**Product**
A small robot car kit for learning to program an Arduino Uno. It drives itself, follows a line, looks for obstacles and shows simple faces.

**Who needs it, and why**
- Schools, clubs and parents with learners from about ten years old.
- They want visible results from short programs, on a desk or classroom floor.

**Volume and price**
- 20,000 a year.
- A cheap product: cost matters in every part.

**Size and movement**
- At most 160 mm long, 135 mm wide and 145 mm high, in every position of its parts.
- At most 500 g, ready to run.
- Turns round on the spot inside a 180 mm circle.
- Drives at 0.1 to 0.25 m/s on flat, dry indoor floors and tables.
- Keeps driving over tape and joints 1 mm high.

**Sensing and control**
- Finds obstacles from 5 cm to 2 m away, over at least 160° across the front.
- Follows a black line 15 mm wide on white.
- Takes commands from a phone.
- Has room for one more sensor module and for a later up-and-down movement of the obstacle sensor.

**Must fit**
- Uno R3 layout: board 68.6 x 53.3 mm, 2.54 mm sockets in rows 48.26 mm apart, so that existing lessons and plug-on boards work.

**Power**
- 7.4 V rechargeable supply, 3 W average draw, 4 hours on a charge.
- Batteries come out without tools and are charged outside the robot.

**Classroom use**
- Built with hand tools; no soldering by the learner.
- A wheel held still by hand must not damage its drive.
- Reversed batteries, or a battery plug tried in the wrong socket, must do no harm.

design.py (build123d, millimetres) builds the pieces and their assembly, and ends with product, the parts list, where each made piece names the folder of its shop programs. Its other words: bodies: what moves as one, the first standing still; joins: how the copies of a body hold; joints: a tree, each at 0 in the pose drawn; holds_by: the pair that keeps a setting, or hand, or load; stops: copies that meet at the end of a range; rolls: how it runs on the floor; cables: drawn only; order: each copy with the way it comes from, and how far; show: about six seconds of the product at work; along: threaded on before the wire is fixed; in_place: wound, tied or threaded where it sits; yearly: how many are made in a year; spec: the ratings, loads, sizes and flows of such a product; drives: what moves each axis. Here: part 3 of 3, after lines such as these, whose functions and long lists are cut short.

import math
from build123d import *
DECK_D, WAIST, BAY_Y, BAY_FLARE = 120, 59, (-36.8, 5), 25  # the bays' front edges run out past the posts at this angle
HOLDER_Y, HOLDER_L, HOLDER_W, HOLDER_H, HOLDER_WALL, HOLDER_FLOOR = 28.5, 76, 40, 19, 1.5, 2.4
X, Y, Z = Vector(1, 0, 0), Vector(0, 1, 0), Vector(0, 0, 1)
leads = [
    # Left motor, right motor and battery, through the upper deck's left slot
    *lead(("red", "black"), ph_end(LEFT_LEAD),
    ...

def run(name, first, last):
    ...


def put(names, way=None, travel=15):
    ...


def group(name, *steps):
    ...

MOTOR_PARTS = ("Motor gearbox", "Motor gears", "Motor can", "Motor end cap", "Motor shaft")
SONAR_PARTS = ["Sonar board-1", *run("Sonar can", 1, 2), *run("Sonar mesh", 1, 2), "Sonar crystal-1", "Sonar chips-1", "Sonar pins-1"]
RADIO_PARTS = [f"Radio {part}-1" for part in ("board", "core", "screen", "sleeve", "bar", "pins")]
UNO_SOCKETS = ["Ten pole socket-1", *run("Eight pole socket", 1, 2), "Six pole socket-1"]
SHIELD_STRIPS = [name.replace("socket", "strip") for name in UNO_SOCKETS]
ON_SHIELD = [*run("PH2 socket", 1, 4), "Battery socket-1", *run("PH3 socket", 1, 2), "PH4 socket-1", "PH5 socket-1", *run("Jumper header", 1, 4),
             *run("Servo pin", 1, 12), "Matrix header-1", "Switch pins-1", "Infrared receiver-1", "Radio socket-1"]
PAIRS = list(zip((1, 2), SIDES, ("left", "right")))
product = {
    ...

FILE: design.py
    # Rails: two protected 18650 cells give 7.4 V (8.4 full) through the battery lead, a 2 A resettable fuse and the power switch, which cuts every drive.
    #   7.4 V, 0.6 A with both motors stalled: the shield's DRV8833C (1 A a bridge), whose shunts hold each motor to 0.29 A, or 0.12 N m, at any duty.
    #   5.3 V, 1.1 A peak: the shield's 3 A step-down converter, for the servo (4.8 to 6 V, 0.75 A) and, through a diode, the 5 V rail.
    #   5 V, 0.3 A: one rail for controller, matrix, line sensor, sonar, radio and infrared receiver, which so run from USB or the jack too.
    #   The diode keeps both off the cells and the drives. The controller's own regulator works only from the jack.
    # Left motor: bridge A (D2, D5), two jumpers, first red and black lead. Right motor: bridge B (D4, D6), two jumpers, second red and black lead.
    # Servo: D10, its own three-wire lead. Sonar: D12 and D13, four-wire lead over the head. Matrix: A4 and A5, four-wire ribbon.
    # Line sensor: D11, D7 and D8, five-wire lead. Radio: D0 and D1, in its socket. Infrared receiver: D3, on the shield. No encoders or brakes.
    "cables": leads,
    "order": [
        put("Lower deck-1"),
        *[step for n in (1, 2) for step in (
            group(f"castor {n}", put(f"Castor shell-{n}"), put(f"Castor ball-{n}", Z), put(run("Support ball", 4 * n - 3, 4 * n), Z, 8), put(f"Castor cap-{n}", Z, 5)),
            put(f"@castor {n}", -Z))],
        put(run("Castor screw", 1, 4), Z),
        group("line sensor", put("Line sensor board-1"), put("PH5 socket-2", -Z), put("PH5 plug-2", Y, 8)),
        put("@line sensor", -Z), put(run("Screw", 25, 26), -Z), put(run("Nut", 1, 2), Z),
        *[step for n, s, side in PAIRS for step in (
            group(f"{side} tyre and hub", put(f"Wheel hub-{n}"), put(f"Tyre-{n}", X * s, 20)),
            # The wheel is pressed on while the motor's end can still be backed up.
            group(f"{side} motor", put([f"{part}-{n}" for part in MOTOR_PARTS]), put(f"@{side} tyre and hub", X * s, 20), put(f"Motor board-{n}", X * -s, 5),
                  put(f"PH2 socket-{n + 4}", X * -s, 5), put(f"PH2 plug-{n + 2}", Y, 8)),
            put(f"@{side} motor", Z, 45), put(f"Motor clamp-{n}", Z))],
        put(run("Clamp nut", 1, 4), Z), put(run("Clamp screw", 1, 4), -Z),
        put(["Battery tray-1", "Battery contacts-1", *run("Battery rivet", 1, 4)], Z, 30), put(run("Holder screw", 1, 2), Z, 30), put(run("Nut", 3, 4), -Z),
        put(run("Long post", 1, 4), Z), put(run("Screw", 1, 4), -Z),
        group("matrix", put("Matrix board-1"), put("Matrix header-2", Y), put(["LED matrix-1", "Matrix face-1"], -Y), put("Four wire plug-2", Y)),
        put("@matrix", Z, 45),
        group("controller", put("Controller board-1"), put([*UNO_SOCKETS, "Power jack-1"], Z), put(["USB socket-1", "USB tongue-1"], Z),
              put(["Reset switch-1", "Reset button-1"], Z), put(["Programming header-1", *run("Programming pin", 1, 6)], Z)),
        group("servo in frames", put("Right frame-1"), put(["Servo case-1", "Servo output-1"], X), put("Left frame-1", X), put(run("Frame screw", 1, 2), X, 25)),
        group("head on foot", put("Head foot-1"), put("Servo horn-1", Z), put(run("Horn screw", 1, 4), -Z), put(run("Short post", 1, 4), -Z), put(run("Screw", 17, 20), Z),
              put("@servo in frames", Z), put("Centre screw-1", -Z), put(SONAR_PARTS, -Y, 20),
              {"put": ["Left tie-1", "Right tie-1"], "in_place": "tied"}, put("Four wire plug-3", Z)),
        group("top", put("Upper deck-1"), put(run("Short post", 5, 8), Z), put(run("Screw", 13, 16), -Z), put("@head on foot", Z, 30), put(run("Screw", 9, 12), -Z)),
        # One hand holds the matrix upright while the deck goes on. The leads then come up through slots that lie open,
        # and are laid on the bare deck, the servo's round its open post, before the controller covers them.
        put("@top", Z), put(run("Screw", 5, 8), Z),
        put("@controller", Z), put(run("Screw", 21, 24), Z),
        group("shield", put("Shield board-1"), put(SHIELD_STRIPS, -Z), put([name for name in ON_SHIELD if not name.startswith(("Servo", "Switch"))], Z),
              put(["Servo header-1", *run("Servo pin", 1, 12)], Z), put(["Power switch-1", "Switch slider-1", "Switch pins-1"], Z), put(run("Red jumper", 1, 4), Z), put(run("Blue jumper", 1, 4), Z)),
        put("@shield", Z, 40),
        put([*run("PH2 plug", 1, 2), "Battery plug-1"], X, 8), put("PH4 plug-1", -Y, 8), put("PH5 plug-1", Y, 8), put(["Four wire plug-1", "Servo plug-1"], Z), put(RADIO_PARTS, Z),
        *[{"put": [cell], "path": [[0, 0, HOLDER_H - HOLDER_FLOOR + 0.3], [0, DECK_D / 2, 0]]} for cell in run("Cell", 1, 2)],  # from behind, between the decks
    ],
    "show": [
        {"light": True, "seconds": 0.3},
        {"move": {"roll": 160}, "seconds": 1.5},
        {"move": {"pan": 75}, "seconds": 0.7},
        {"move": {"pan": -75}, "seconds": 1.2},
        {"move": {"pan": 0}, "seconds": 0.6},
        {"move": {"roll": 60}, "seconds": 0.9},
        {"move": {"roll": 200, "pan": 30}, "seconds": 1.2},
    ],
    "spec": {"grams": 430, "size": [DECK_D, 139, 127], "volts": 7.4, "watts": 3, "run_hours": 4},
}
